We supply loading equipment to machine-tool builders, who put it in their own cells. Several of them now want a six-axis jointed robot arm on a wheeled stand that they can roll up to a machine, set down and run behind guards for two shifts a day. Plan on 1,500 a year. It has to carry 7 kg at 905 mm reach, measured from the base axis to the wrist centre, with the load's centre up to 100 mm beyond the tool face and 60 mm off its axis. They want it back on the same spot within ±0.05 mm. The three main axes should do at least 225°/s, the next two 340 and the last one 540. The base should swing ±150° and the wrist bend ±100°.

The tool face is ISO 9409-1-31.5-4-M5. Grippers need ten signal lines, three switched two-way air functions and one direct air line near the wrist, at up to 4.9 bar. The supply is 200 V three-phase, 3 kW at most. The shops are dry but dusty, so make the arm IP40. Keep the arm under 60 kg and the whole unit under 300 kg. With its handle and everything else that sticks out, the stand must stay within 1,050 x 700 mm, and the arm's foot should sit 550 to 750 mm off the floor. Our controller, 350 wide, 450 long and 300 high, rides inside. The floors are sound concrete and may be drilled, but nobody wants anything to trip over outside the stand.

We're a metalworking shop with a foundry. Our deburring tumbler takes nothing longer than about 400 mm, and assembly is by hand, so every screw needs a straight way in for a key.

---

**What the load asks of each joint**

The worst case is the arm stretched out level. The load's centre then lies 445 + 430 + 80 + 100 = 1,055 mm from the shoulder axis J2, so 7 kg gives 7 x 9.81 x 1.055 = 72 N m. I estimate the forearm and wrist at 10.5 kg, centred 0.7 m out, for another 72 N m, and the lower arm at about 20. J2 must therefore hold about 165 N m. By the same sums the elbow J3 holds about 68 N m. From the load alone, the wrist bend J5 sees 7 x 9.81 x √(0.18² + 0.06²) = 13 N m, and the tool axis J6 sees 7 x 9.81 x 0.06 = 4.1.

**Link lengths**

The lower arm is 445 mm and the forearm 430. J2 stands 30 mm ahead of the base axis J1, and the forearm line lies 20 mm off J3. Reach is 30 + 445 + √(430² + 20²) = 905 mm.

**Gears without backlash**

A planetary gear with 3 arcminutes of play would let the wrist move 905 x 0.00087 = 0.8 mm, far outside ±0.05. All six joints get strain wave units with crossed roller output bearings. Each motor has a brake and a battery-backed absolute encoder.

Continuous torque is motor torque x ratio x 0.7 for losses, capped by the gear:

| Joint | Motor | Total ratio | Available, N m | Rated, N m | Static need, N m |
|---|---|---|---|---|---|
| J1 | 750 W | 100 | 167 | 150 | acceleration only |
| J2 | 750 W | 120 | 201 | 178 | 165 |
| J3 | 400 W | 100 | 89 | 87 | 68 |
| J4 | 150 W | 80 | 27 | 26 | 13 |
| J5 | 100 W | 80 | 18 | 17.5 | 13 |
| J6 | 80 W | 50 | 9 | 7 | 4.1 |

The J2 brake holds 2.4 x 120 = 288 N m and the J3 brake 1.3 x 100 = 130, so both hold the stretched arm, J3's as long as its belt is whole. A broken belt would drop the forearm, so the handbook must have the belt changed every 4,000 hours, about a year of two shifts, and the forearm propped before anyone reaches under it. A life test must still show that the belt lasts that long. At the rated joint speeds no motor turns faster than 252.5 x 120 / 6 = 5,050 rpm, against 6,000. Greased size 32 gears are commonly limited to 4,800, which leaves J2 240°/s unless the maker confirms more.

**Where the drives go**

The J2 gear and motor make a stack 173 mm long. A shoulder cheek is only about 54 mm thick, so a stack mounted there would stand out by some 120 mm. I run it through the lower arm's hub and on into the cheeks at both sides, and the shoulder stays 230 mm wide.

In-line motors at J1 and J4 would block the axis, where the cables must pass. Both motors sit beside the axis instead and drive hollow gears by toothed belt. The cable sleeves leave bores of 31 mm at J1 and 16 mm at J4. The J3 and J5 motors lie across their links, with 1:1 belts. At those two joints a hollow trunnion in a ball bearing supports the side opposite the gear and lets the harness through. The J6 motor sits directly behind its gear.

**Seven hollow castings**

The links are sand castings in A356. Milling the lower arm from solid would start with a block of about 608 x 164 x 206 mm, or 55 kg. Cores give closed, hollow links with the gear seats inside. Walls are 13 mm in the base, 7.5 in the shoulder, 6 in the lower arm and 5 in the forearm. At the lower arm's neck, about 129 x 118 mm, J2's peak of 450 N m causes only some 5 MPa, so stiffness and sound casting set the wall.

Gear, bearing and seal seats are milled. The lower arm is too long for the tumbler, so its cut edges come out square. They could cut a hand, so they are broken with a file before painting. Eight moulded ABS covers continue the castings' skins over the belts and cables. Stays, plates and panels are laser-cut sheet. Trunnions and the tool flange are turned from C45.

**Stopping an overrun**

The base turns ±170°, and one lug has to stop it from both sides. The lug meets a Ø12 steel pin at ±171.4°. J1's peak torque puts 300 / 0.12 = 2.5 kN on the pin, about 140 MPa. A crash at full speed can bend the pin, which is then driven out and replaced; whether its hole in the base survives is to be worked out and tested. Urethane pads stop J2 and J3. J4 to J6 have no stops of their own, so the controller must keep them within their ranges.

**Cables that wind instead of kinking**

A hose package outside the arm would snag on the machine. One harness runs inside. It crosses J1 and J2 as greased coils 1,100 and 1,080 mm long, which wind like clock springs, and J3 and J5 as loops. Along J4 the fine wires lie loose over 440 mm, so that each twists by itself: 270 / 440 = 0.6° per millimetre.

The rectified supply reaches 240 x 1.414 = 339 V if the mains runs high, and more while braking, so the main socket and the motor power plugs are rated 600 V. Three double-solenoid valves sit in the forearm under a ported block. Its tool socket and outlets lean 45° forward, so plugs and hoses clear the lower arm when the elbow folds.

**Keeping the stand from tipping**

The feet are 726 x 526 mm apart. At 260 kg, weight alone resists 260 x 9.81 x 0.263 = 670 N m sideways. I estimate the worst stop at full speed at 2,160 N m, still to be tested. Weight alone would need 840 kg, or feet 1.7 m apart. Both break the brief.

Four M12 rods therefore go down through the floor plate into flush anchors, all inside the frame. At 8 N m each pulls 8 / (0.2 x 0.012) = 3.3 kN. At a low 2.3 kN the stand resists 670 + 4 x 2,300 x 0.263 = 3,090 N m. The worst stop needs 1.4 kN a rod, so creep in the rubber soles and anchors must be measured to set when the nuts are retightened. **The arm must not run until the stand is anchored.** On a stand that moves about this will be forgotten, so each rod needs switches that block the drives until the rod is down in its anchor and its nut is down on the floor plate. That need is missed: the model has no such switches. It has still to be worked out what tells a rod screwed into its anchor from one merely let down onto the floor, where the switches sit clear of the controller and the wrench, and how they join the controller's stop circuit.

The frame's rails are welded 80 x 40 x 5 tube, with 19 mm plates at floor and top. On its feet, the castors hang 1.5 mm clear of the floor. Raising the feet and rods lets it roll.

**Putting it together and getting back in**

The shoulder goes onto the base with the J1 gear, and the J1 motor slides in from behind. Its belt is lifted on through the base's open bottom, and a 184 mm hole in the stand's top gives the same way in for service. The lower arm goes between the cheeks; its gear enters from the right, followed by the motor. The elbow and its drive follow. Fork and wrist are built on the bench with the tube. The harness is threaded next; the valve block, connector panel and covers go on last. Gauge-pin holes fix a known angle for J1 to J5, and J6 uses the tool's pin hole. The encoder cells draw out through the connector panel at the base's rear.

**Check against the brief**

- Reach: met, 905 mm.
- Payload: not shown yet. J2 is the tight joint, with 165 of 178 N m used on estimated masses. The links must be weighed and the sum redone before release, and they must be lightened if it passes 178. Gear life over two shifts is to be worked out, and heating tested.
- Speed: met by gearing, at 240°/s or more on J1 to J3 against 225, 378.75 on J4 and J5 against 340, and 606 on J6 against 540. Cycles under load are to be tested.
- Travel: met, base ±170° against ±150° and wrist bend ±120° against ±100°.
- Repeatability and IP40: to be tested. The valves exhaust into the forearm, which is not airtight.
- Tool face, ten signals and air functions: met, with four M5 on a 31.5 mm circle, and a ten-pin socket, three valves' ports and a direct line on the forearm about 200 mm behind the wrist centre. Valves are rated 7 bar and fittings 10, against 4.9.
- Supply: motors total 2.23 kW. Draw with the controller is to be measured against 3 kW. Short peaks reach 2.3 times the rated current, so the controller must cap the total.
- Mass: met for the arm, 51 kg as budgeted against 60. The unit comes to 260 without your controller. Plates, rails, blocks and posts make up 185 kg of the stand's 209; skins, handle, guards, castors, feet and small parts are the rest. That leaves 40 kg for your controller if it counts toward the 300; you have still to tell us whether it does, and what it weighs.
- Stand: met, about 930 x 605 mm over handle, guards and screw heads against 1,050 x 700, with the arm's foot at 658 mm, within 550 to 750. No anchor lies outside the frame.
- Guard against running unanchored: missed, for want of the rod switches.
- Controller: met, with 413 mm between the anchor washers for its 350, and 716 by 358 high between the rails for its 450 by 300.
- Volume and access: castings and moulded covers suit 1,500 a year. Key access is planned for every screw, to be proved on the first build.

Weak spots that stay open: the harness is a wear part and needs a life test, above all at J3 and J4. The motors are short types made to order. The anchor nuts must not go past 8 N m. The most loaded foot then carries nearly 800 kg, so feet rated 800 would leave nothing for a nut pulled too tight; these are solid steel and rated 2,000 kg, 2.5 times that load. An ordinary spanner could still break a foot or tear out an anchor, so a torque wrench set to 8 N m must go out with every stand. The first shoulder castings need an X-ray at the top of the right cheek, where the metal may not feed fully.

design.py (build123d, millimetres) builds the pieces and their assembly, and ends with product, the parts list, where each made piece names the folder of its shop programs. Its other words: bodies: what moves as one, the first standing still; joins: how the copies of a body hold; joints: a tree, each at 0 in the pose drawn; couples: gears, screws, belts and cables; order: each copy with the way it comes from, and how far; show: about six seconds of the product at work; yearly: how many are made in a year; spec: the ratings, loads, sizes and flows of such a product; drives: what moves each axis; tools: tool points with their payload; harnesses: wires and cables with their ends, holds and runs, cut to length; tolerances: datums, sizes and fits that matter, by piece. Part 1 of 4:

FILE: design.py
"""Six-axis jointed arm, 905 mm reach and 7 kg payload, on its wheeled stand.

Each link is drawn in a frame of its own: x forward, y to the robot's left, z up. The drives lie on the left, the harness on the right.
"""
import math
from collections import defaultdict, namedtuple
from contextlib import contextmanager
from functools import cache

from build123d import *


# ---------------------------------------------------------------- axes and pose
J2_AT = (30, 395)
ARM_LENGTH = 445
ELBOW_OFFSET = 20
FOREARM_LENGTH = 430
FLANGE_REACH = 80
BASE_TURN = 148
POSE = {"J1": 30, "J2": -25.5, "J3": 120, "J4": 0, "J5": 55, "J6": 0}
TRAVEL = {"J1": (-170, 170), "J2": (-100, 135), "J3": (-136, 153), "J4": (-270, 270), "J5": (-120, 120), "J6": (-360, 360)}
J3_AT = (0, ARM_LENGTH)
# Mastering: with a cover off, a gauge pin passes through both links of a joint when it stands at 0 (J3 at 90). Places are from the axis
ZERO_PIN, ZERO_AT = 6, {"J1": ((0, -91),), "J2": ((-35, 61),), "J3": ((0, -58),), "J5": ((0, -35),)}
J4_ZERO_X = (290, 308)  # J6 is set by the tool's pin hole, and J4 by a gauge that bridges its gap from below

# ---------------------------------------------------------------- shop sizes
DRAFT = 1.3
STOCK = 2.5
SEAM = 0.5
PLAY = 0.03
PRESS = 0.02
FLOAT = 0.4
SEAL_GRIP, LIP_GRIP, FACE_SQUEEZE = 0.25, 0.6, 0.8
LEAD = 0.5
EDGE_BREAK, BRUSHED_EDGE = 0.5, 0.25  # cut edges that a hand meets: milled on plate, brushed on sheet
PITCH = {2: 0.4, 3: 0.5, 4: 0.7, 5: 0.8, 6: 1, 8: 1.25, 10: 1.5, 12: 1.75}
CLEAR = {2: 2.4, 3: 3.4, 4: 4.5, 5: 5.5, 6: 6.6, 8: 9, 10: 11, 12: 13.5}
CAP_HEAD = {2: (3.8, 1.5), 3: (5.5, 2.5), 4: (7, 3), 5: (8.5, 4), 6: (10, 5), 8: (13, 6), 10: (16, 8), 12: (18, 10)}
BUTTON_HEAD = {3: (5.7, 2), 4: (7.6, 2.5), 5: (9.5, 3)}
CENTRE = ((0, 0),)


def polar(radius, angle, about=(0, 0)):
    return (about[0] + radius * math.cos(math.radians(angle)), about[1] + radius * math.sin(math.radians(angle)))


def ring(count, circle, start=0, about=(0, 0)):
    return tuple(polar(circle / 2, start + 360 * k / count, about) for k in range(count))


def grid(us, vs):
    return tuple((u, v) for u in us for v in vs)


def oblong(u0, u1, v0, v1, radius):
    return ((u0, v0, radius), (u1, v0, radius), (u1, v1, radius), (u0, v1, radius))


# ---------------------------------------------------------------- bought drives
# The motors are short built-in robot types, made to order: only their flanges and pilots are catalogue sizes, and a catalogue motor with a brake is 30 longer.
# Also made to order: the belt-driven reducers' sealed input ends, the output pin holes, the J4 and J5 flanges, and the seals.
Motor = namedtuple("Motor", "square flange length pilot circle screw shaft reach rotor stack socket brake grams")
MOTORS = {
    750: Motor(80, 8, 112, 70, 90, 5, 19, 22, 42, 46, 18, 2.4, 3000),
    400: Motor(60, 6, 116, 50, 70, 4, 14, 25, 30, 48, 86, 1.3, 1700),
    150: Motor(40, 5, 98, 30, 46, 3, 8, 14, 20, 42, 45, 0.48, 750),
    100: Motor(40, 5, 84, 30, 46, 3, 8, 12, 20, 30, 26, 0.32, 600),
    80: Motor(40, 5, 71, 30, 46, 3, 8, 13, 20, 24, 60, 0.32, 480),
}
# These motors have a shaft seal, a parallel key to DIN 6885 A and a tapped shaft end. At J2 and J6 the wave generator is keyed on, and screwed
# hard against that end: the screw's friction alone carries 13 and 1.3 N m, where the motors give 5.4 and 0.5 at the joints' peak.
Key = namedtuple("Key", "size length start sunk screw floor")  # start: from the motor's face; floor: of the hub, under the screw's head
KEYS = {750: Key(6, 14, 6.5, 3.5, (6, 16), 5), 80: Key(2, 8, 4, 1.2, (3, 8), 2.5)}
KEY_ROOM = 0.3
DIRECT_MOTORS = {"J2": 750, "J6": 80}
# Cup units: the flange is fixed and the boss turns. Hollow units: the boss is fixed and the flange turns.
# J5 and J6 are of the flat series, which gives 24 and 11 N m rated, 51 and 23 N m peak.
Reducer = namedtuple("Reducer", "size ratio flange thick holes circle screw body long boss proud taps tap_circle tap deep back step shaft bore reach grams")
REDUCERS = {
    "J1": Reducer(32, 80, 142, 24, 12, 132, 5, 115, 20, 100, 6, 16, 100, 5, 10, 80, 8, 45, 36, 33, 4000),
    "J2": Reducer(32, 120, 138, 12, 12, 125, 6, 113, 34, 80, 3, 8, 55, 10, 17, 110, 3, 32, 19, 19, 3200),
    "J3": Reducer(25, 100, 107, 6, 10, 96, 5, 86, 32, 58, 3, 8, 42, 8, 13, 80, 3, 14, 0, 22, 1500),
    "J4": Reducer(20, 50, 90, 18, 8, 83, 3, 75, 16, 50, 4, 12, 62, 3, 8, 48, 5, 27, 21, 23, 1200),
    "J5": Reducer(20, 80, 82, 3, 8, 75, 3, 68, 14, 48, 2, 8, 26, 4, 6.5, 58, 0.5, 8, 0, 12, 580),
    "J6": Reducer(17, 50, 62, 19, 8, 56, 3, 48, 0.5, 34, 2.5, 6, 14, 3, 7, 0, 0, 14, 8, 22.5, 460),
}
# Pins at the J5 and J6 outputs clock the wrist and the tool flange, and back up the friction of their screws.
# No press force passes a bearing: J5's pin is pressed into the bare wrist housing, and J6's into the output, on an anvil in its open cup.
OUTPUT_PIN, OUTPUT_PIN_DEPTH, OUTPUT_PINS = (4, 10), 5.5, {"J5": (polar(20.5, 22.5),), "J6": (polar(13.5, 270),)}
Pulley = namedtuple("Pulley", "teeth pitch bore width screw rims key", defaults=(None,))
PULLEYS = {
    "J1 pulley": Pulley(40, 5, 45, 11, 3, False),
    "J1 motor pulley": Pulley(32, 5, 19, 12, 3, True, KEYS[750]),
    "J3 pulley": Pulley(24, 5, 14, 12, 3, True),
    "J4 pulley": Pulley(40, 3, 27, 7.5, 2, False),
    "J5 pulley": Pulley(25, 3, 8, 7, 2, False),
    "Wrist pulley": Pulley(25, 3, 8, 8.5, 2, True),
}
# HTD 5M and 3M: depth, root radius, flank angle, tip radius, tip under pitch diameter.
Groove = namedtuple("Groove", "depth root flank tip under")
GROOVES = {5: Groove(2.16, 1.6, 6, 0.48, 1.14), 3: Groove(1.28, 0.92, 8, 0.3, 0.76)}
BELT_SECTION = {5: (9, 1.5), 3: (6, 1)}
RIM = 1
SHAFT_FLAT = 0.5
SET_SCREW = {2: 4, 3: 6}
SEALS = {"J1": (142, 156, 7), "J2": (113, 127, 7), "J3": (86, 98, 6), "J4": (90, 100, 5), "J5": (68, 76, 4), "J6": (40, 62, 4)}
FACE_SEAL = (141, 152, 5)
BEARINGS = {"6812": (60, 78, 10), "6805": (25, 37, 7)}
PAD, PAD_STUD, PAD_SINK = (25, 8), (5, 5), 0.3

# ---------------------------------------------------------------- base
BASE_TOP = 196.5
BASE_RADII = (98.5, 111)
BASE_WALL = 13
FOOT, FOOT_CORNER, FOOT_THICK, FOOT_RISE = 200, 17, 13, 28
FOOT_BOLTS = grid((-83, 83), (-83, 83))
FOOT_PINS = ((62, -88), (62, 88))
# Rows: place along the link, low side, high side, half width, corner, crown.
BOX_ROWS = ((-155.5, 3, 183, 68, 6, 0.5), (-118, 2, 192, 69, 8, 1), (-60, 2, 194, 71, 9, 1))
BOX_BLEND = ((8, 68, 40), (95, 69.2, 40), (178, 68.2, 40), (186, 66, 30), (190, 58, 20))  # height, side of the box, radius
PANEL_X, PANEL_THICK = -153, 4.76
PANEL_EDGE = oblong(-66, 66, 5, 181, 5)
PANEL_OPENING = oblong(-57, 57, 11, 174, 8)
PANEL_SCREWS = grid((-61, 61), (12, 93, 174))
MAIN_SOCKET, USER_SOCKET, PANEL_PLUG = (-28, 62), (33, 33), (42, 158)
AIR_PORTS, HOSES = ((17, 161), (-9, 161)), {4: 2.5, 6: 4}  # outside and bore of the hose to the valves, and of the direct one
PANEL_CAPS, CAP_HOLE, CAP_SCREWS = ((-14, 129), (-41, 129)), 18, grid((-9, 9), (-10, 10))
MAIN_SOCKET_SCREWS = grid((MAIN_SOCKET[0] - 16, MAIN_SOCKET[0] + 16), (MAIN_SOCKET[1] - 41.5, MAIN_SOCKET[1] + 41.5))  # size 10B: M4 on 83 x 32
USER_SOCKET_SCREWS = ring(4, 42, 45, USER_SOCKET)
HOOD_LENGTH, SUPPLY_CABLE = 128, 21
STOP_AT, STOP_PIN, STOP_HEAD, STOP_BOSS = ((-121, 0),), (12, 18), (14, 4), 38  # diameters and heights
STOP_SUNK, STOP_PRESS, STOP_FLOOR = 25, 0.03, 166
BOARD, BOARD_AT, BOARD_LIFT = (40, 84), (27, 99), 5  # the board lies within the panel's window, and cannot hook behind it
BOARD_HOLES, CELLS = grid((-16, 16), (-38, 38)), (-9.2, 9.2)
BATTERY_PLATE, BATTERY_SCREWS = (57, 91), grid((-24.5, 24.5), (-30, 30))
BOTTOM_OPENING, BOTTOM_PLATE, BOTTOM_RECESS = 160, 180, 4.5
BOTTOM_SCREWS = ring(6, 170, 30)
DECK = (154, 166)
J1_POSTS, J1_PLATE_Z, J1_BELT_Z, J1_MOTOR = grid((-42, 42), (-46.5, 46.5)), 131, 140, (-64.7, 0)
EARTH_POST = (0, -63)
MOTOR_CHANNEL = oblong(-36, 36, 8, 30, 3)  # the J1 motor slides in along it

# ---------------------------------------------------------------- shoulder
SHOULDER_FOOT = 198
# Rows: height, rear, front, half width, fullness.
SHOULDER_ROWS = ((195.5, -111, 111, 111, 2), (245, -110, 105, 111, 2.05), (285, -103, 97, 111, 2.25), (320, -92, 101, 112, 2.5),
                 (355, -81, 111, 114, 2.8), (400, -70, 121, 115, 3.1), (495, -60, 122, 115, 3.1))
CHEEK_FACETS = ((50, 89), (97, 77), (118, 54))
CHEEK_FLARE = 20
SHOULDER_WALL = 7.5
FOOT_RIBS, FOOT_RIB = (0, 90, 180), (22, 18)  # angles, width and height: they tie the J1 ring to the wall and the stop lug, and feed it as it freezes
SHOULDER_GAP = 61
SHOULDER_SLOT = ((-135, 269, 20), (4, 300, 40), (35, 300, 40), (150, 209, 20), (150, 510, 20), (-135, 510, 20))
SLOT_FILLET = 14
SIDE_PAD, SIDE_PAD_Y, SIDE_PAD_Z, SIDE_PAD_PITCH = (46, 21), 113, 231, 25
STOP_LUG = (127, 16, 30)  # reach, height at its tip and at its root
STOP_FLANK = ((10.5, -2), (12, 6), (12, 8), (10, 12), (10, 30))  # half width and height: its ridge meets the stop pin's shank, clear of the head
J2_SEAT_Y, J2_FLANGE_THICK, J2_PASSAGE = 47, 12, 140
J2_STAY_Y, J2_STAY_TURN, J2_STAY_RADIUS, J2_TIES = -69, 72, 61, (205, 168)
J2_STAY_SCREWS, SHOULDER_EARTH = ((16, 315), (44, 315)), (30, 315)

# ---------------------------------------------------------------- lower arm
HUB_HALF = 59
HUB_RELIEF, HUB_RELIEF_Y = 166, -58  # the hub's right side is milled back where it runs beside the shoulder's seal track and ramp
ARM_ROWS = ((0, -81, 81, HUB_HALF, 3, 0.3), (20, -81, 78.5, HUB_HALF, 3, 0.3), (45, -82, 68, HUB_HALF, 3, 0.3), (75, -82, 56, HUB_HALF, 5, 0.4),
            (108, -83, 49, HUB_HALF, 7, 1), (135, -83, 46, 60, 9, 3), (165, -83, 45, 75, 11, 5), (200, -83, 44, 96, 12, 6), (235, -82, 45, 102, 12, 6),
            (290, -80, 50, 103, 12, 6), (350, -75, 58, 103, 12, 6), (410, -71, 68, 103, 12, 6), (457, -69, 72, 103, 12, 6))
ARM_WALL, SEAL_RING = 6, 8  # the ring that holds the face seal is little thicker than the wall that feeds it
ARM_GAP, PRONG_FACE, J3_SEAT_Y = 62, 69, 72
ARM_SLOT = ((-120, 188, 16), (6, 325, 16), (75, 190, 16), (110, 190, 16), (110, 550, 16), (-120, 550, 16))
ARM_PLUG, ARM_SCREW, ARM_BACK = (0, 187), (34, 148), -82
ARM_SEAM = (156, 2.4, 0.7)  # across the back: height, width, depth
J3_MOTOR, J3_BELT_Y = (-8, 255), 88
J3_PLATE_SCREWS = ((-50, 292), (31, 300), (-8, 334))
J3_TRUNNION = (94, 4, 66, 50)  # flange, its thickness, pilot, bore
J3_TRUNNION_SCREWS = ring(6, 82)
ARM_STAY_SCREWS = ((-17, 345), (17, 345))

# ---------------------------------------------------------------- elbow and forearm tube
SEAM_X, TUBE_END, FOREARM_HALF = 113, 298.5, 60
ELBOW_ROWS = ((0, -72, 80, FOREARM_HALF, 6, 0.5), (25, -68, 80, FOREARM_HALF, 7, 0.5), (55, -53, 80, FOREARM_HALF, 10, 1),
              (85, -42, 79.5, FOREARM_HALF, 13, 2.5), (115.5, -39, 79, FOREARM_HALF, 15, 3))
TUBE_ROWS = ((110.5, -59, 59, FOREARM_HALF, 15, 3), (200, -58.5, 58.5, FOREARM_HALF, 15, 3), (301, -57, 57, FOREARM_HALF, 15, 3))
FOREARM_WALL = 5
ELBOW_WEB_Y, ELBOW_BEARING_Y, ELBOW_FRONT, ELBOW_PASSAGE = 28, -48, 103, 56
TUBE_BOLTS, TUBE_PINS = grid((-11, 11), (-39, 39)), ((-34, 44), (30, -44))
ELBOW_STAY_SCREWS = ((35, 0), (46, 0))
BULKHEAD = (256, 266)
J4_MOTOR, J4_SPACERS, J4_SPACER, J4_BELT_X = polar(35, -45), (polar(38, 15), polar(38, -125)), 15, 247.5
HATCH_SEAT, MANIFOLD_SEAT = -55, 40
HATCH, HATCH_OPENING, HATCH_SCREWS = (124, 280, 40), oblong(135, 253.5, -37, 37, 6), grid((129, 274), (-35, 35))
STOP_LAND, STOP_LAND_THICK = oblong(125, 168, -65, -8, 6), 9  # cast metal behind the hatch, where the J3 stop pad meets it
MANIFOLD_X, MANIFOLD_HALF, MANIFOLD_THICK, MANIFOLD_OPENING = (175, 249), 42, 18, oblong(181, 243, -37, 37, 8)
MANIFOLD, MANIFOLD_SCREWS = oblong(*MANIFOLD_X, -MANIFOLD_HALF, MANIFOLD_HALF, 6), grid((180, 244), (-37, 37))
VALVE, VALVE_X, VALVE_YS, VALVE_PORT = (50, 10, 20), 217, (-20, -9, 2), 9
VALVE_SCREWS = tuple((VALVE_X + 19 * s, y + 2.5 * s) for y in VALVE_YS for s in (-1, 1))
VALVE_OUTLETS = grid((VALVE_X - VALVE_PORT, VALVE_X + VALVE_PORT), VALVE_YS)
VALVE_INLET, DIRECT_AIR = (VALVE_X, -31), (VALVE_X - VALVE_PORT, 13)
# The tool's socket and air outlets are sunk and lean forward, so that its plug and hoses lie along the lower arm's back when J3 is folded right over.
PORT_LEAN, OUTLET_KNEE, OUTLET_SEAT, TOOL_SOCKET, TOOL_SOCKET_BODY = 45, 46.5, 53.5, (226, 26, 52), (11, 22)  # body: thread and whole length

# ---------------------------------------------------------------- fork, wrist and flange
FORK_ROOT, FORK_ROOT_WALL, FORK_FACE, FORK_GAP = -130, 10, 43, 36
FORK_ROWS = ((-132.5, -57, 57, FOREARM_HALF, 15, 3), (-65, -55.5, 55.5, FOREARM_HALF, 14, 3), (0, -54, 54, FOREARM_HALF, 12, 3))
FORK_SLOT = ((-90, 80, 6), (-53, 17, 30), (-53, -17, 30), (-90, -80, 6), (75, -80, 6), (75, 80, 6))
J5_MOTOR, J5_BELT_Y = (-94, -19), 50.5
J5_WINDOW = oblong(-117, -72, -41, 12, 6)
J5_PLATE_SCREWS = ((-109, 17), (-80, 17), (-56, -32))
J5_TRUNNION = (54, 2.5, 38, 20)
J5_TRUNNION_SCREWS = ring(4, 46, 45)
FORK_STAY_SCREWS = ((-44, 27), (-44, 5))
WRIST_HALF = 34
WRIST_ROWS = ((0, -44, 44, WRIST_HALF, 3, 0.2), (15, -42, 42, WRIST_HALF, 4, 0.2), (32, -37, 37, WRIST_HALF, 12, 0.3), (48, -35, 35, WRIST_HALF, 30, 0.3))
NOSE, NOSE_END = 68, 73
WRIST_WEB_Y, WRIST_BEARING_Y, J6_WALL = 21.5, -27, (38, 45)
J5_SCREW_Y, J5_SCREW_SEAT = 23, 34.5
WRIST_STAY_SCREWS, WRIST_TIE = ((-22.5, 27.5), (-14.5, 27.5)), (-18.5, 17)  # on the wrist cover's seat
# Tool face to ISO 9409-1-31.5-4-M5.
TOOL_SPIGOT, TOOL_RECESS, TOOL_CIRCLE, TOOL_THICK = 40, (20, 9), 31.5, 13

# ---------------------------------------------------------------- covers: each is the link's skin beyond a seat, within an edge
Cover = namedtuple("Cover", "way level edge screws size lift wall tilt", defaults=(0,))
COVERS = {
    "Shoulder cap": Cover("+Y", 94, ((-80, 364, 12), (28, 334, 200), (136, 364, 12), (136, 500, 12), (-80, 500, 12)),
                          ((30, 460, 90), (-33, 376, 190), (85, 378, -15)), 4, 3, 2.5),
    "Shoulder cover": Cover("-Y", -86, ((-110, 256, 12), (140, 256, 12), (140, 500, 12), (-110, 500, 12)),
                            ((*polar(74.5, 115, J2_AT), 115), (*polar(74.5, 30, J2_AT), 30), (-55, 350, 180), (64, 312, -10), (-58, 273, 180), (50, 273, 0)), 3, 3, 2.5),
    "Arm cover left": Cover("+Y", 86, ((-105, 318, 12), (-2, 232, 90), (75, 232, 12), (100, 550, 12), (-105, 550, 12)),
                            ((64, 453, 0), (-61, 453, 180), (-70, 311, 180), (38, 246, 0)), 4, 4, 2.5),
    "Arm cover right": Cover("-Y", -86, ((-105, 211, 12), (100, 211, 12), (100, 550, 12), (-105, 550, 12)),
                             ((64, 453, 0), (-61, 453, 180), (-68, 340, 180), (48, 340, 0), (-74, 226, 180), (37, 226, 0)), 4, 4, 2.5),
    "Elbow cover": Cover("-X", -55, oblong(-80, 80, -80, 90, 12), ((50, 32, 0), (50, -24, 0), (-50, 32, 180), (-50, -24, 180)), 3, 3, 2.5, 18),
    "Fork cover": Cover("+Y", FORK_FACE, oblong(FORK_ROOT - 0.2, 80, -80, 80, 12), ((-119, 45, 90), (-119, -45, -90), (37, 29, 38), (37, -29, -38)), 3, 3, 2),
    "Wrist cover": Cover("-X", -23, oblong(-29.5, WRIST_WEB_Y, -60, 60, 8), ((-4, 32.5, 90), (-4, -32.5, -90)), 3, 3, 2, 15),
}
POCKET_ROUND, RUN_OUT = 0.6, 0.9  # round the floor of a screw's pocket; how far the fillets inside run on past the seat

# ---------------------------------------------------------------- stand
STAND_X, STAND_LENGTH, STAND_WIDTH, STAND_CORNER = 195, 796, 596, 24
FRAME_Z = (102, 620)
RAIL, POST, BLOCK, BLOCK_HOLE = (40, 80, 5), (40, 3), 55, 35
PLATE, MOUNT = 19.05, 260
# The stand must be anchored before the arm is run: four rods go down through its floor plate into flush M12 drop-in anchors in the concrete,
# and their upper nuts, at 8 N m, pull it onto its feet. They are drawn raised and locked, as for wheeling it about
ANCHORS, ANCHOR_HOLE = grid((-200, 200), (-225, 225)), 16  # clear of the castors' swing
ANCHOR_ROD, ANCHOR_RAISED = (12, 180), 92  # thread and length; height of a raised rod's tip
ANCHOR_WASHER = (13, 37, 3)  # ISO 7093-1
FLOOR_PLATE, STAND_EARTH = 19.05, (320, 0)
SERVICE_HOLE = BOTTOM_PLATE + 4  # under the base, for the J1 belt
SKIN, SKIN_LAP, SKIN_RETURN, SKIN_SCREW_X, END_SCREW_Y = 1.52, 18, 30, 274, 225
RAIL_HOLES_X = tuple(s * (175 + 50 * k) for s in (-1, 1) for k in range(4))
RAIL_HOLE_ROWS = {"Top rail": (22, -3), "Bottom rail": (10, -15)}
VENT = (38, 10, 5, 54, 40)  # slots in a row, pitch, width, height, place above the middle
CASTOR_HEIGHT, CASTOR_WHEEL = 108, 80
CASTORS, CASTOR_BOLTS = grid((-285, 285), (-200, 200)), grid((-30, 30), (-30, 30))
MOUNT_BOLTS = grid((-110, 110), (-110, 110))
HANDLE = (28, 2, 56)  # tube, wall, bend radius
HANDLE_Y, HANDLE_Z, HANDLE_RISE, HANDLE_LEAN, HANDLE_REACH = 225, 566, 245, 52, 130
CABLE_BOX, CABLE_BOX_AT = (76, 300, 68), (552, 60)
CABLE_BOX_SCREWS = grid((-22,), (-110, 110))
STRAP, STRAP_EAR, GUARD_CORNER, GUARD_SCREW_Y, GUARD_SCREW_Z = 3.04, 34, 25, 120, 8
UPPER_GUARD, LOWER_GUARD = (200, 128, 106, 601), (410, 112, 113, 134)  # width, depth, height, lower edge
GUARD_SLIT = (90, 4, 53, 66, 45)  # in each side of the upper guard: length, width, slope, and its middle from the ear's bend and the lower edge
STAY, STAY_WIDTH, LUG = 1.9, 12, 0.8
PLATE_THICK = {"J1": 6.35, "J3": 4.76, "J4": 3.04, "J5": 3.04}

DECK_Z = FRAME_Z[1] + 2 * PLATE
SKIN_Z = (FRAME_Z[0] + RAIL[1] - SKIN_LAP, FRAME_Z[1] - RAIL[1] + SKIN_LAP)
CORNER_HOLES = grid((BLOCK_HOLE - STAND_LENGTH / 2, STAND_LENGTH / 2 - BLOCK_HOLE), (BLOCK_HOLE - STAND_WIDTH / 2, STAND_WIDTH / 2 - BLOCK_HOLE))
R1, R2, R3, R4, R5, R6 = REDUCERS.values()
J1_SEAT_Z = DECK[1] + R1.long + R1.thick
J2_OUT_Y = J2_SEAT_Y + R2.long + R2.proud
J3_OUT_Y = J3_SEAT_Y - R3.long - R3.proud
J5_OUT_Y = FORK_FACE - R5.long - R5.proud
MOTOR_FACES = {"J2": -R2.thick - J2_FLANGE_THICK, "J6": J6_WALL[0] - J6_WALL[1] - R6.thick}  # from the reducer's seat
# One flange screw of a belt-driven reducer lies on the belt's middle line, so that both strands pass between heads.
J3_TURN = math.degrees(math.atan2(J3_MOTOR[1] - ARM_LENGTH, J3_MOTOR[0])) + 180 / R3.holes
J5_TURN = math.degrees(math.atan2(J5_MOTOR[1], J5_MOTOR[0]))


# ================================================================ features
WAY = {"+X": Vector(1, 0, 0), "-X": Vector(-1, 0, 0), "+Y": Vector(0, 1, 0), "-Y": Vector(0, -1, 0), "+Z": Vector(0, 0, 1), "-Z": Vector(0, 0, -1)}
UP = (Align.CENTER, Align.CENTER, Align.MIN)
DOWN = (Align.CENTER, Align.CENTER, Align.MAX)


def level_plane(way, level):
    """The plane across an axis at a level. Its sketch coordinates are (y, z), (x, z) or (x, y)."""
    return {"X": Plane.YZ.offset(level), "Y": Plane.XZ.offset(-level), "Z": Plane.XY.offset(level)}[way[1]]


def on(way, level, point=(0, 0), turn=0):
    """A place on that plane, with its z along the way and its x at an angle in the sketch."""
    plane = level_plane(way, level)
    along = plane.from_local_coords(polar(1, turn)) - plane.origin
    return Location(Plane(plane.from_local_coords(tuple(point[:2])), along, WAY[way]))


def outline(corners, grow=0):
    """A sketch through corners (u, v, radius)."""
    with BuildSketch() as sketch:
        with BuildLine():
            Polyline(*[c[:2] for c in corners], close=True)
        make_face()
        for u, v, radius in corners:
            if radius:
                fillet(sketch.vertices().sort_by_distance((u, v, 0))[0], radius)
        if grow:
            offset(amount=grow)
    return sketch.sketch


def prism(sketch, way, level, height, taper=0, mode=Mode.ADD):
    """Extrudes a sketch from a level along the way."""
    face = (level_plane(way, level) * sketch).face()
    return extrude(face if face.normal_at().dot(WAY[way]) > 0 else -face, height, taper=taper, mode=mode)


def boss(diameter, way, start, end, points=CENTRE, taper=0, mode=Mode.ADD):
    """Round bosses from one level to another."""
    height = abs(end - start)
    with Locations(*[on(way, start, p) for p in points]):
        if taper:
            return Cone(diameter / 2, diameter / 2 - height * math.tan(math.radians(taper)), height, align=UP, mode=mode)
        return Cylinder(diameter / 2, height, align=UP, mode=mode)


def turned(profile, mode=Mode.ADD):
    """Revolves a profile of (diameter, z) about z."""
    points = [(d / 2, z) for k, (d, z) in enumerate(profile) if (d, z) != profile[k - 1]]
    with BuildSketch(Plane.XZ) as sketch:
        with BuildLine():
            Polyline(*points, close=True)
        make_face()
    return revolve(sketch.sketch.faces(), Axis.Z, mode=mode)


def obround(length, width, point=(0, 0), turn=0):
    with BuildSketch() as sketch:
        with Locations(point):
            SlotOverall(length, width, rotation=turn)
    return sketch.sketch


def creases(shape, sharpest=180):
    """The edges at which faces meet at an angle, up to the sharpest."""
    normals = defaultdict(list)
    for face in shape.faces():
        for edge in face.edges():
            normals[edge].append(face.normal_at(edge @ 0.5))
    return [edge for edge, sides in normals.items() if 8 < sides[0].get_angle(sides[-1]) < sharpest]


# What is machined. The way points out of the metal, toward the spindle.
Flat = namedtuple("Flat", "name way level edge height tilt", defaults=(12, 0))
Bore = namedtuple("Bore", "name way level depth d points lead tilt", defaults=(CENTRE, 0, 0))
Drilled = namedtuple("Drilled", "name way level depth d points tilt", defaults=(0,))
Tapped = namedtuple("Tapped", "name way level depth d points tilt fine", defaults=(0, 0))
Reamed = namedtuple("Reamed", "name way level depth d points tilt", defaults=(0,))
BackFace = namedtuple("BackFace", "name way level depth d disc points tilt", defaults=(CENTRE, 0))
BackChamfer = namedtuple("BackChamfer", "name way level depth d points tilt", defaults=(CENTRE, 0))
POINT = 0.182  # height of a 140 degree drill point, in diameters


def pilot(cut):
    """The drill that goes before a tap or reamer, and its full depth."""
    if isinstance(cut, Tapped):
        pitch = cut.fine or PITCH[cut.d]
        return round(cut.d - pitch + 0.01, 1), cut.depth + 2 * pitch
    return (cut.d - 0.2, cut.depth + 1) if isinstance(cut, Reamed) else (cut.d, cut.depth)


def removed(cut):
    """The metal that one machined feature takes away."""
    with BuildPart() as tool:
        if isinstance(cut, Flat):
            prism(outline(cut.edge), cut.way, cut.level, cut.height)
        elif isinstance(cut, (Bore, BackFace)):
            lead = getattr(cut, "lead", 0)
            turned([(0, 0), (cut.d + 2 * lead, 0), (cut.d, -lead), (cut.d, -cut.depth), (0, -cut.depth)])
        elif isinstance(cut, BackChamfer):
            turned([(0, -1), (cut.d + 2 * cut.depth + 2, -1), (cut.d - 2, cut.depth + 1), (0, cut.depth + 1)])
        else:
            drill, deep = pilot(cut)
            turned([(0, 0.5), (cut.d, 0.5), (cut.d, -cut.depth), (drill, -cut.depth), (drill, -deep), (0, -deep - POINT * drill)])
    spots = [Location()] if isinstance(cut, Flat) else [on(cut.way, cut.level, p) for p in cut.points]
    return [Rot(0, cut.tilt, 0) * spot * tool.part.solid() for spot in spots]


def machine(cuts):
    for kinds in ((Flat,), (Bore, BackFace), (BackChamfer, Drilled, Tapped, Reamed)):
        if tools := [tool for cut in cuts if isinstance(cut, kinds) for tool in removed(cut)]:
            add(tools, mode=Mode.SUBTRACT, clean=False)


def about(points, middle):
    return tuple((u + middle[0], v + middle[1]) for u, v in points)


def zero_hole(joint, way, level, depth, axis=(0, 0)):
    return Reamed(f"{joint} zero pin", way, level, depth, ZERO_PIN, about(ZERO_AT[joint], axis))


def flange_holes(unit, turn=0, middle=(0, 0)):
    return ring(unit.holes, unit.circle, turn + 180 / unit.holes, middle)


def boss_holes(unit, turn=0, middle=(0, 0)):
    return ring(unit.taps, unit.tap_circle, turn, middle)


# ================================================================ skins
def eased(rows, count):
    """Rows at even steps, on curves through the given ones that level out at both ends."""
    rates = [[(v - u) / (b[0] - a[0]) for u, v in zip(a, b)] for a, b in zip(rows, rows[1:])]
    level = [1] + [0] * (len(rows[0]) - 1)
    slopes = [level, *([2 * p * q / (p + q) if p * q > 0 else 0 for p, q in zip(a, b)] for a, b in zip(rates, rates[1:])), level]
    for i in range(count + 1):
        s = rows[0][0] + (rows[-1][0] - rows[0][0]) * i / count
        k = max(j for j in range(len(rows) - 1) if rows[j][0] <= s)
        h = rows[k + 1][0] - rows[k][0]
        t = (s - rows[k][0]) / h
        yield [(1 + 2 * t) * (1 - t) ** 2 * a + t * (1 - t) ** 2 * h * p + t * t * (3 - 2 * t) * b + t * t * (t - 1) * h * q
               for a, b, p, q in zip(rows[k], rows[k + 1], slopes[k], slopes[k + 1])]


def half_section(s, middle, edge, half, corner, crown, full):
    """Half a link's section: a face drafted from the parting, two corners, and half of each crowned side."""
    sign, lean = math.copysign(1, edge - middle), math.tan(math.radians(DRAFT))
    a = Vector(abs(edge - middle) - lean * (half - crown - corner), half - crown - corner)
    b = Vector(a.X - corner, half - crown)
    fall = 2 * crown / b.X
    rise = corner * (1 - fall) / (1 - fall * lean)
    knee = (a + b) / 2 * (1 - full) + (a + Vector(-lean * rise, rise)) * full
    spans = [[Vector(abs(edge - middle), 0), a], [a, knee, b], [b, Vector(b.X / 2, half), Vector(0, half)]]
    return [Edge.make_bezier(*[(middle + sign * p.X, side * p.Y, s) for p in span]) for side in (1, -1) for span in spans]


@cache
def limb(rows, along, full, steps, barrels=(), wall=0):
    """A link lofted through its rows, with a barrel at the first (0) or last (-1) row. With a wall: the room inside it."""
    halves = [[half_section(s, (lo + hi) / 2, edge, half - wall, max(corner - 0.7 * wall, 2.5), crown, full) for edge in (lo + wall, hi - wall)]
              for s, lo, hi, half, corner, crown in eased(rows, steps)]
    with BuildPart() as body:
        add(Solid.make_loft([Wire(a + b) for a, b in halves]))
        for end in barrels:
            s, lo, hi, half = rows[end][:4]
            middle = (lo + hi) / 2
            spine = Edge.make_line((middle, wall - half, s), (middle, half - wall, s))
            add(Solid.revolve(Face(Wire(halves[end][1] + [spine])), 180, Axis((middle, 0, s), (0, -1 if end else 1, 0))).to_splines(7, 1e-6), clean=False)
    return body.part if along == "Z" else Plane((0, 0, 0), (0, 0, 1), (1, 0, 0)) * body.part


@cache
def arm_skin(wall=0):
    return limb(ARM_ROWS, "Z", 1, 22, (0, -1), wall).solid().to_splines(7, 1e-6)


def elbow_skin(wall=0):
    return limb(ELBOW_ROWS, "X", 0.5, 20, (0,), wall)


def tube_skin(wall=0):
    return limb(TUBE_ROWS, "X", 0.5, 4, (), wall)


def fork_skin(wall=0):
    return limb(FORK_ROWS, "X", 0.5, 4, (-1,), wall)


def wrist_skin(wall=0):
    return limb(WRIST_ROWS, "X", 0.9, 6, (0,), wall)


def oval(z, rear, front, half, full):
    points = []
    for c, s in ring(24, 2):
        r = (abs(c) ** full + abs(s) ** full) ** (-1 / full)
        points.append(Vector((rear + front) / 2 + (front - rear) / 2 * r * c, half * r * s, z))
    return Wire([Edge.make_spline(points, periodic=True, parameters=list(range(25)))])


def cheek_outline(y, radius):
    """A circle about J2, with tangents that spread downward."""
    x, z = J2_AT
    top = [polar(radius, a, J2_AT) for a in (CHEEK_FLARE, 90, 180 - CHEEK_FLARE)]
    drop = z - SHOULDER_FOOT + 20
    spread = radius / math.cos(math.radians(CHEEK_FLARE)) + drop * math.tan(math.radians(CHEEK_FLARE))
    a, b, c, d, e = [(u, y, v) for u, v in (*top, (x - spread, z - drop), (x + spread, z - drop))]
    return Wire([Edge.make_three_point_arc(a, b, c), Edge.make_line(c, d), Edge.make_line(d, e), Edge.make_line(e, a)])


@cache
def shoulder_skin(wall=0):
    facets = [(y - 0.55 * wall, r - 0.9 * wall) for y, r in CHEEK_FACETS]
    with BuildPart() as body:
        add(Solid.make_loft([oval(z, rear + wall, front - wall, half - wall, full) for z, rear, front, half, full in eased(SHOULDER_ROWS, 12)]).to_splines(7, 1e-6))
        add(Solid.make_loft([cheek_outline(y, r) for y, r in [(-y, r) for y, r in facets[::-1]] + facets], ruled=True), mode=Mode.INTERSECT)
    return body.part


@cache
def slot(corners, half, radius, wall=0):
    """The gap of a fork, drafted from the middle and rounded into its cheeks. With a wall: the gap and the metal round it."""
    with BuildPart() as gap:
        prism(outline(corners, wall), "+Y", 0, half + wall, DRAFT)
        fillet(gap.faces().sort_by(Axis.Y)[-1].edges(), radius + wall)
        mirror(about=Plane.XZ)
    return gap.part


def on_slope(a, b, along, *ys):
    """Places on the floor of a fork's gap between two of its corners, as a tilt about y, a level and points."""
    tilt = -math.degrees(math.atan2(b[1] - a[1], b[0] - a[0]))
    u, level = polar(math.hypot(*a[:2]), math.degrees(math.atan2(a[1], a[0])) + tilt)
    return tilt, level, grid((u + along,), ys)


# Stop pads, just past the ends of travel. A drive's peak torque loads them to 5 MPa at most, and the castings stay apart
SHOULDER_PADS = (on_slope(*SHOULDER_SLOT[0:2], 76, -17, 17), on_slope(*SHOULDER_SLOT[2:4], 60, -17, 17))
ARM_PADS = (on_slope(*ARM_SLOT[0:2], 148, 25), on_slope(*ARM_SLOT[1:3], 42, -22))


def pad_cuts(pads):
    return [cut for tilt, level, points in pads for cut in (Bore("stop pad seat", "+Z", level + 3, 3 + PAD_SINK, PAD[0] + 2, points, 0, tilt),
                                                            Tapped("stop pad stud", "+Z", level - PAD_SINK, 10, PAD_STUD[0], points, tilt))]


def cover_cuts(name):
    """The seat and the tapped holes that a cover needs on its link."""
    c = COVERS[name]
    return [Flat("cover seat", c.way, c.level, c.edge, 32, c.tilt), Tapped("cover screws", c.way, c.level, c.size + 5, c.size, [s[:2] for s in c.screws], c.tilt)]


def cover_space(name, inset, lift, taper):
    """All that lies beyond a cover's seat and within its edge."""
    c = COVERS[name]
    with BuildPart() as space:
        prism(outline(c.edge, -inset), c.way, c.level + lift * math.copysign(1, c.level), 36, taper)
    return Rot(0, c.tilt, 0) * space.part


def leave_out(name):
    """Takes a cover's share out of a casting's skin, less the machining stock."""
    add(cover_space(name, STOCK, STOCK, -2), mode=Mode.SUBTRACT, clean=False)


# ================================================================ castings: the outside as cast, the core, and what is machined
BASE_CUTS = [
    Flat("foot face", "-Z", 0, oblong(-112, 112, -112, 112, 26)),
    Bore("bottom plate recess", "-Z", 0, BOTTOM_RECESS, BOTTOM_PLATE + 1),
    BackFace("bolt seats", "-Z", FOOT_THICK, 16, 80, 80, grid((-87, 87), (-111.5, 111.5))),
    Drilled("foot bolts", "-Z", 0, FOOT_THICK + 1, CLEAR[10], FOOT_BOLTS),
    Reamed("locating pins", "-Z", 0, 8, 6, FOOT_PINS),
    Tapped("bottom plate screws", "-Z", BOTTOM_RECESS, 8, 4, BOTTOM_SCREWS),
    Flat("top face", "+Z", BASE_TOP, oblong(-150, 125, -125, 125, 26)),
    Bore("seal seat", "+Z", BASE_TOP, SEALS["J1"][2], SEALS["J1"][1], lead=LEAD),
    Bore("reducer well", "+Z", BASE_TOP, BASE_TOP - DECK[1], R1.flange + 4),
    Bore("reducer pilot", "+Z", DECK[1], 16, R1.back, lead=LEAD),
    BackFace("screw seat under the deck", "+Z", DECK[0], 6, 110.6, 76),
    BackFace("motor posts", "+Z", J1_PLATE_Z, 6, 139, 76),
    Drilled("reducer screws", "+Z", DECK[1], 13, CLEAR[R1.tap], boss_holes(R1)),
    Reamed("stop pin", "+Z", BASE_TOP, STOP_SUNK, STOP_PIN[0], STOP_AT),
    Drilled("drift hole", "+Z", BASE_TOP, BASE_TOP - STOP_FLOOR + 1, CLEAR[R1.tap], STOP_AT),
    zero_hole("J1", "+Z", BASE_TOP, 7),
    Tapped("motor plate screws", "-Z", J1_PLATE_Z, 13, 6, J1_POSTS),
    Tapped("earth screw", "-Z", J1_PLATE_Z, 9, 4, (EARTH_POST,)),
    Flat("panel face", "-X", PANEL_X, oblong(-85, 85, -15, 200, 26)),
    Tapped("panel screws", "-X", PANEL_X, 9, 4, PANEL_SCREWS),
]


def base_radius(z):
    return BASE_RADII[0] + (BASE_RADII[1] - BASE_RADII[0]) * z / BASE_TOP


def blend_section(z, flank, radius, side):
    """The round between the base's cone and one flank of its connector box."""
    cone = base_radius(z) - 0.3
    centre = Vector(-math.sqrt((cone + radius) ** 2 - (flank + radius) ** 2), flank + radius)
    a, b = centre.normalized() * cone, Vector(centre.X, flank)
    a, middle, b, inside = [(p.X, side * p.Y, z) for p in (a, centre + ((a + b) / 2 - centre).normalized() * radius, b, centre * 0.55)]
    return Wire([Edge.make_three_point_arc(a, middle, b), Edge.make_line(b, inside), Edge.make_line(inside, a)])


@cache
def base_outside():
    top, half = BASE_TOP + STOCK, FOOT / 2
    edge = ((half - 1, -half, FOOT_CORNER), (half + 1, 0, 0), (half - 1, half, FOOT_CORNER))  # the foot's front edge has draft
    with BuildPart() as part:
        prism(outline([(s * x, s * y, r) for s in (1, -1) for x, y, r in edge]), "+Z", -STOCK, FOOT_RISE + STOCK)
        turned([(0, -STOCK), (280, -STOCK), (280, FOOT_THICK + 1), (260, FOOT_THICK + 1), (194, FOOT_RISE), (0, FOOT_RISE)], Mode.INTERSECT)
        turned([(0, 0), (2 * base_radius(0), 0), (2 * base_radius(top), top), (0, top)])
        add(limb(BOX_ROWS, "X", 1, 4))
        for side in (1, -1):
            add(Solid.make_loft([blend_section(*row, side) for row in BOX_BLEND], ruled=True))
        boss(STOP_BOSS, "+Z", 184, top, STOP_AT, 12)
    return part.part


@cache
def base_core():
    floor, roof = 11, DECK[0] + 2
    with BuildPart() as part:
        turned([(0, -34), (BOTTOM_OPENING, -30), (BOTTOM_OPENING, floor), (2 * (base_radius(floor) - BASE_WALL), floor), (2 * (base_radius(184) - BASE_WALL), 184),
                (166, 184), (162, roof), (112, roof), (108, DECK[0] - STOCK), (R1.back - 2 * STOCK, DECK[0] - STOCK), (R1.back - 2 * STOCK, DECK[1] + STOCK),
                (R1.flange - 1, DECK[1] + STOCK), (R1.flange - 1, BASE_TOP + 30), (0, BASE_TOP + 34)])
        fillet(part.edges().filter_by(GeomType.CIRCLE).filter_by_position(Axis.Z, 183, 185), 5)
        prism(outline(oblong(-61, 61, 9, 177, 8)), "-X", -84, 56)
        prism(outline(oblong(-61, 61, floor + 1, roof - 2, 8)), "-X", -55, 30)
        for y in (-61, 41):
            prism(outline(oblong(y, y + 20, 130, 177, 8)), "-X", -72, 14)
        prism(outline(PANEL_OPENING), "-X", -138, 45)
        prism(outline(MOTOR_CHANNEL), "-X", -55, 128)
        prism(outline(oblong(-143, -99, -21, 21, 9)), "-Z", 178, 178 - STOP_FLOOR, 20, Mode.SUBTRACT)  # under the stop pin
        boss(14, "-Z", roof + 2, J1_PLATE_Z - STOCK, (*J1_POSTS, EARTH_POST), 2, Mode.SUBTRACT)
    return part.part


def cast(outside, cores, cuts):
    """The features of a casting: its outside, less its cores, less what is machined."""
    add(outside, clean=False)
    for core in cores:
        add(core, mode=Mode.SUBTRACT, clean=False)
    machine(cuts)


def make_base():
    with BuildPart() as part:
        cast(base_outside(), [base_core()], BASE_CUTS)
    return part.part


SIDE_PAD_HOLES = grid((-SIDE_PAD_PITCH / 2, SIDE_PAD_PITCH / 2), (SIDE_PAD_Z,))

SHOULDER_CUTS = [
    Flat("foot face", "-Z", SHOULDER_FOOT, oblong(-125, 140, -125, 125, 26)),
    Bore("reducer seat", "-Z", SHOULDER_FOOT, J1_SEAT_Z - SHOULDER_FOOT, R1.flange + 2),
    Bore("reducer pilot", "-Z", J1_SEAT_Z, 13, R1.boss, lead=LEAD),
    Tapped("J1 screws", "-Z", J1_SEAT_Z, 14, R1.screw, flange_holes(R1)),
    zero_hole("J1", "-Z", SHOULDER_FOOT, 9),
    *cover_cuts("Shoulder cover"),
    Bore("reducer passage", "-Y", COVERS["Shoulder cover"].level, 30, J2_PASSAGE, (J2_AT,), 1),
    BackFace("seal track", "-Y", -HUB_HALF - 1, 6, 160, 100, (J2_AT,)),
    BackChamfer("edge of the seal track", "-Y", -HUB_HALF - 1, 1.5, J2_PASSAGE, (J2_AT,)),
    Flat("stay seat", "-Y", J2_STAY_Y, oblong(4, 56, 305, 345, 9), 18),
    Tapped("stay and earth screws", "-Y", J2_STAY_Y, 11, 4, (*J2_STAY_SCREWS, SHOULDER_EARTH)),
    Bore("seal seat", "-Y", SHOULDER_GAP - 2, SEALS["J2"][2] + 2.5, SEALS["J2"][1], (J2_AT,)),
    Bore("reducer well", "-Y", SHOULDER_GAP, J2_OUT_Y - 2 - SHOULDER_GAP, R2.body + 3, (J2_AT,)),
    Bore("output pilot", "-Y", J2_OUT_Y - 2, 2, R2.boss, (J2_AT,)),
    *cover_cuts("Shoulder cap"),
    Drilled("J2 screws", "+Y", COVERS["Shoulder cap"].level, 11, CLEAR[R2.tap], boss_holes(R2, 0, J2_AT)),
    zero_hole("J2", "+Y", COVERS["Shoulder cap"].level, 34, J2_AT),
    *[cut for way, y in (("+Y", SIDE_PAD_Y), ("-Y", -SIDE_PAD_Y)) for cut in (
        Flat("side pad", way, y, oblong(-32, 32, SIDE_PAD_Z - 16, SIDE_PAD_Z + 16, 9)), Tapped("side pad holes", way, y, 10, 6, SIDE_PAD_HOLES))],
    *pad_cuts(SHOULDER_PADS),
]


@cache
def shoulder_outside():
    reach, tip, root = STOP_LUG
    flank = [(y, SHOULDER_FOOT + z, 0) for y, z in STOP_FLANK]
    with BuildPart() as lug:
        prism(outline(flank + [(-y, z, 0) for y, z, _ in flank[::-1]]), "+X", 100, 30)
        prism(outline(((103, SHOULDER_FOOT - 2, 0), (reach, SHOULDER_FOOT - 2, 0), (reach, SHOULDER_FOOT + tip, 3), (103, SHOULDER_FOOT + root, 0))), "+Y", -15, 30, mode=Mode.INTERSECT)
    with BuildPart() as part:
        add(shoulder_skin())
        leave_out("Shoulder cap")
        leave_out("Shoulder cover")
        for way, y in (("+Y", 104), ("-Y", -104)):
            prism(obround(*SIDE_PAD, (0, SIDE_PAD_Z)), way, y, 11, 5)
        add(lug.part)
    return part.part


@cache
def shoulder_gap_core():
    with BuildPart() as part:
        add(slot(SHOULDER_SLOT, SHOULDER_GAP, SLOT_FILLET))
        boss(170, "+Y", -SHOULDER_GAP - 1, -HUB_HALF + 1, (J2_AT,), 70, Mode.SUBTRACT)  # a ramp that lifts the face seal's lip onto its track
        boss(SEALS["J2"][1] + 5, "+Y", SHOULDER_GAP - 1, SHOULDER_GAP + 2, (J2_AT,), 45)  # leads the lip seal into its seat
        boss(R2.body - 2, "+Y", 50, J2_OUT_Y - 2 - STOCK, (J2_AT,), 2)
    return part.part


@cache
def shoulder_core():
    floor = SHOULDER_FOOT + 8
    with BuildPart() as part:
        add(shoulder_skin(SHOULDER_WALL))
        turned([(0, 190), (240, 190), (240, floor), (166, floor), (158, J1_SEAT_Z + 12), (0, J1_SEAT_Z + 12)], Mode.SUBTRACT)
        rib = prism(outline(oblong(-FOOT_RIB[0] / 2, FOOT_RIB[0] / 2, 190, SHOULDER_FOOT + FOOT_RIB[1], 4)), "+X", 70, 45, mode=Mode.PRIVATE)
        add([Rot(0, 0, turn) * rib for turn in FOOT_RIBS], mode=Mode.SUBTRACT)
        add(slot(SHOULDER_SLOT, SHOULDER_GAP, SLOT_FILLET, SHOULDER_WALL), mode=Mode.SUBTRACT)
        prism(outline(((-110, 345, 0), (-30, 345, 10), (30, 305, 60), (90, 345, 10), (140, 345, 0), (140, 500, 0), (-110, 500, 0))), "+Y", 40, 80, mode=Mode.SUBTRACT)
        prism(outline(oblong(7, 53, 307, 340, 6)), "+Y", J2_STAY_Y - 2, 12, mode=Mode.SUBTRACT)
        for way, y in (("+Y", 97), ("-Y", -97)):
            prism(obround(39, 14, (0, SIDE_PAD_Z)), way, y, 12, mode=Mode.SUBTRACT)
        for x, z, turn in COVERS["Shoulder cover"].screws:
            prism(obround(36, 12, polar(12, turn, (x, z)), turn), "-Y", -73, 45, mode=Mode.SUBTRACT)
        turned([(0, 166), (R1.flange - 3, 170), (R1.flange - 3, J1_SEAT_Z - STOCK), (R1.boss - 2 * STOCK, J1_SEAT_Z - STOCK), (R1.boss - 2 * STOCK, 230), (0, 230)])
        boss(J2_PASSAGE - 4, "-Y", -HUB_HALF + 1, -130, (J2_AT,), DRAFT)
    return part.part


def make_shoulder():
    with BuildPart() as part:
        cast(shoulder_outside(), [shoulder_gap_core(), shoulder_core()], SHOULDER_CUTS)
    return part.part


J3_PLATE = ((-8, 210, 8), (34, 252, 8), (34, 275, 8), (40, 292, 6), (40, 312, 8), (-8, 350, 12), (-60, 304, 8), (-60, 262, 8))
ARM_CUTS = [
    *cover_cuts("Arm cover left"),
    Bore("J2 pilot", "+Y", HUB_HALF + 1, 17, R2.body),
    BackFace("J2 reducer seat", "+Y", J2_SEAT_Y, 6, J2_PASSAGE + 2, 100),
    BackChamfer("lead-in for the J2 reducer", "+Y", J2_SEAT_Y, 1, R2.body),
    Tapped("J2 screws", "+Y", HUB_HALF, 14, R2.screw, flange_holes(R2)),
    zero_hole("J2", "+Y", HUB_HALF, 7),
    Bore("J3 reducer seat", "+Y", 86, 86 - J3_SEAT_Y, R3.flange + 2, (J3_AT,)),
    Bore("J3 pilot", "+Y", J3_SEAT_Y, 11, R3.body, (J3_AT,), LEAD),
    Tapped("J3 screws", "+Y", J3_SEAT_Y, 12, R3.screw, flange_holes(R3, J3_TURN, J3_AT)),
    Bore("motor plate seats", "+Y", PRONG_FACE + 4, 4, 20, J3_PLATE_SCREWS),
    Tapped("motor plate screws", "+Y", PRONG_FACE, 9, 5, J3_PLATE_SCREWS),
    *cover_cuts("Arm cover right"),
    Bore("hub relief", "-Y", -HUB_HALF - 1, HUB_HALF + 1 + HUB_RELIEF_Y, HUB_RELIEF),
    Bore("seal seat", "-Y", HUB_RELIEF_Y, FACE_SEAL[2] - HUB_HALF - 1 - HUB_RELIEF_Y, FACE_SEAL[1], lead=LEAD),
    Bore("reducer passage", "-Y", FACE_SEAL[2] - HUB_HALF - 1, 8, J2_PASSAGE, lead=LEAD),
    zero_hole("J3", "-Y", -PRONG_FACE, 8, J3_AT),
    Bore("trunnion seat", "-Y", -PRONG_FACE - 4, 4, J3_TRUNNION[0] + 6, (J3_AT,)),
    Bore("trunnion pilot", "-Y", -PRONG_FACE, 8, J3_TRUNNION[2], (J3_AT,), LEAD),
    Bore("stay seats", "-Y", -PRONG_FACE - 4, 4, 20, ARM_STAY_SCREWS),
    Tapped("trunnion and stay screws", "-Y", -PRONG_FACE, 8.5, 4, about(J3_TRUNNION_SCREWS, J3_AT) + ARM_STAY_SCREWS),
    Bore("plug seat", "-X", ARM_BACK - 3, 3, 28, (ARM_PLUG,)),
    Bore("plug hole", "-X", ARM_BACK, 6, 20, (ARM_PLUG,)),
    Bore("screw seat", "-X", ARM_BACK - 3, 4, 12, (ARM_SCREW,)),
    Tapped("purge port", "-X", ARM_BACK + 1, 7, 5, (ARM_SCREW,)),
    *pad_cuts(ARM_PADS),
]


@cache
def arm_outside():
    (z, width, depth), back = ARM_SEAM, ARM_BACK - 1
    seam = Plane.XZ * outline(((back + depth, z, 0), (back - depth, z + width, 0), (back - depth, z - width, 0))).face()
    with BuildPart() as groove:
        extrude(seam, 80, dir=(*polar(1, 90 - DRAFT), 0))
        mirror(about=Plane.XZ)
    with BuildPart() as part:
        add(arm_skin(), clean=False)
        add(groove.part, mode=Mode.SUBTRACT, clean=False)
        leave_out("Arm cover left")
        leave_out("Arm cover right")
    return part.part


def arm_gap_core():
    return slot(ARM_SLOT, ARM_GAP, SLOT_FILLET)


@cache
def arm_core():
    pad = PRONG_FACE + 2
    with BuildPart() as part:
        add(arm_skin(ARM_WALL), clean=False)
        add(slot(ARM_SLOT, ARM_GAP, SLOT_FILLET, 5), mode=Mode.SUBTRACT, clean=False)
        boss(170, "+Y", J2_SEAT_Y + 1, 70, mode=Mode.SUBTRACT)
        boss(J2_PASSAGE - 1, "+Y", J2_SEAT_Y - STOCK, 60, mode=Mode.SUBTRACT)
        boss(170, "-Y", SEAL_RING - HUB_HALF, -70, mode=Mode.SUBTRACT)
        boss(R3.flange - 1, "+Y", ARM_GAP, J3_SEAT_Y + 2, (J3_AT,), mode=Mode.SUBTRACT)
        boss(17, "+Y", ARM_GAP, pad, J3_PLATE_SCREWS, 3, Mode.SUBTRACT)
        boss(J3_TRUNNION[0] + 2, "-Y", -ARM_GAP, -pad, (J3_AT,), mode=Mode.SUBTRACT)
        boss(17, "-Y", -ARM_GAP, -pad, ARM_STAY_SCREWS, 3, Mode.SUBTRACT)
        for name in ("Arm cover left", "Arm cover right"):
            c = COVERS[name]
            for x, z, turn in c.screws:
                prism(obround(26, 12, polar(7, turn, (x, z)), turn), c.way, math.copysign(ARM_GAP + 2 if z > 300 else 74.5, c.level), 45, mode=Mode.SUBTRACT)
        boss(R2.body - 4, "+Y", 40, 85, taper=DRAFT)
        boss(J2_PASSAGE - 4, "-Y", -45, -85, taper=DRAFT)
        boss(R3.body - 4, "+Y", ARM_GAP, 80, (J3_AT,), DRAFT)
        boss(J3_TRUNNION[2] - 4, "-Y", -ARM_GAP, -80, (J3_AT,), DRAFT)
        add(pulley_relief(), clean=False)
    return part.part


def make_lower_arm():
    with BuildPart() as part:
        cast(arm_outside(), [arm_gap_core(), arm_core()], ARM_CUTS)
    return part.part


J4_LINE = (0, ELBOW_OFFSET)
ELBOW_CUTS = [
    Flat("tube face", "+X", SEAM_X, oblong(-75, 75, -55, 95, 26)),
    Bore("cable passage", "+X", SEAM_X, 14, ELBOW_PASSAGE, (J4_LINE,), 1),
    BackFace("bolt seat", "+X", ELBOW_FRONT, 6, 98.5, 55, (J4_LINE,)),
    Drilled("tube bolts", "+X", SEAM_X, 11, CLEAR[6], about(TUBE_BOLTS, J4_LINE)),
    Reamed("tube pins", "+X", SEAM_X, 6.5, 6, about(TUBE_PINS, J4_LINE)),
    Tapped("stay screws", "+X", SEAM_X, 11.5, 4, about(ELBOW_STAY_SCREWS, J4_LINE)),
    Bore("seal seat", "+Y", FOREARM_HALF + 1, SEALS["J3"][2] + 2, SEALS["J3"][1], lead=2),
    Bore("reducer well", "+Y", FOREARM_HALF, FOREARM_HALF - J3_OUT_Y - 2, R3.body + 3),
    Bore("output pilot", "+Y", J3_OUT_Y + 2, 2, R3.boss, lead=LEAD),
    Drilled("J3 screws", "+Y", J3_OUT_Y, 13, CLEAR[R3.tap], boss_holes(R3)),
    Bore("bearing mouth", "-Y", -FOREARM_HALF - 1, 2, BEARINGS["6812"][1] + 8),
    Bore("bearing seat", "-Y", 1 - FOREARM_HALF, FOREARM_HALF + ELBOW_BEARING_Y - 1, BEARINGS["6812"][1] - PRESS, lead=LEAD),
    Bore("bearing shoulder", "-Y", ELBOW_BEARING_Y, 6, 73),
    Bore("screw seat", "-Y", ELBOW_WEB_Y - 4, 4, 62),
    zero_hole("J3", "-Y", -FOREARM_HALF, 6.5),
    *cover_cuts("Elbow cover"),
]


@cache
def elbow_outside():
    with BuildPart() as part:
        add(elbow_skin(), clean=False)
        leave_out("Elbow cover")
        boss(R3.body - 1, "-Y", FOREARM_HALF + 2, J3_OUT_Y + 2 + STOCK, taper=2, mode=Mode.SUBTRACT)
    return part.part


@cache
def elbow_core():
    c = COVERS["Elbow cover"]
    with BuildPart() as lugs:
        for y, z, turn in c.screws:
            prism(obround(24, 10, polar(7, turn, (y, z)), turn), c.way, c.level + 12, 45)
    with BuildPart() as part:
        add(elbow_skin(FOREARM_WALL), clean=False)
        add(Rot(0, c.tilt, 0) * prism(outline(oblong(-53, 53, -42, 49.5, 4)), c.way, c.level + 3, 22, mode=Mode.PRIVATE), clean=False)
        boss(200, "+X", ELBOW_FRONT + 1, 130, (J4_LINE,), mode=Mode.SUBTRACT)
        boss(96, "+X", ELBOW_FRONT - 2, 130, (J4_LINE,), mode=Mode.SUBTRACT)
        boss(107, "-Y", FOREARM_HALF, ELBOW_WEB_Y + 3, taper=6, mode=Mode.SUBTRACT)
        boss(60, "-Y", ELBOW_WEB_Y + 4, ELBOW_WEB_Y - 2, mode=Mode.SUBTRACT)
        boss(92, "+Y", -FOREARM_HALF, ELBOW_BEARING_Y + 5, taper=3, mode=Mode.SUBTRACT)
        add(Rot(0, c.tilt, 0) * lugs.part, mode=Mode.SUBTRACT)
        boss(ELBOW_PASSAGE - 4, "+X", 95, 140, (J4_LINE,))
        boss(69, "-Y", -40, -85, taper=DRAFT)
    return part.part


def make_elbow():
    with BuildPart() as part:
        cast(elbow_outside(), [elbow_core()], ELBOW_CUTS)
    return part.part


TUBE_CUTS = [
    Flat("elbow face", "-X", SEAM_X, oblong(-75, 75, -75, 75, 26)),
    Tapped("elbow bolts", "-X", SEAM_X, 12, 6, TUBE_BOLTS),
    Reamed("elbow pins", "-X", SEAM_X, 8, 6, TUBE_PINS),
    Flat("front face", "+X", TUBE_END, oblong(-75, 75, -75, 75, 26)),
    Bore("seal seat", "+X", TUBE_END, SEALS["J4"][2], SEALS["J4"][1], lead=LEAD),
    Bore("reducer well", "+X", TUBE_END, TUBE_END - BULKHEAD[1], R4.flange + 3),
    Bore("reducer pilot", "+X", BULKHEAD[1], 13, R4.back, lead=LEAD),
    BackFace("screw seat behind the bulkhead", "+X", BULKHEAD[0], 4, 83.5, 46),
    Drilled("reducer screws", "+X", BULKHEAD[1], 10.5, CLEAR[R4.tap], boss_holes(R4)),
    Tapped("motor plate screws", "+X", BULKHEAD[1], 11.5, 4, J4_SPACERS),
    Flat("hatch seat", "-Z", HATCH_SEAT, oblong(HATCH[0] - SEAM, HATCH[1] + SEAM, -HATCH[2] - SEAM, HATCH[2] + SEAM, 5.5)),
    Tapped("hatch screws", "-Z", HATCH_SEAT, 8, 3, HATCH_SCREWS),
    Reamed("J4 zero pin", "-Z", TUBE_ROWS[-1][1], 5, ZERO_PIN, ((J4_ZERO_X[0], 0),)),
    Flat("manifold seat", "+Z", MANIFOLD_SEAT, oblong(MANIFOLD_X[0] - SEAM, MANIFOLD_X[1] + SEAM, -MANIFOLD_HALF - SEAM, MANIFOLD_HALF + SEAM, 6.5), 20),
    Tapped("manifold screws", "+Z", MANIFOLD_SEAT, 9.5, 3, MANIFOLD_SCREWS),
]
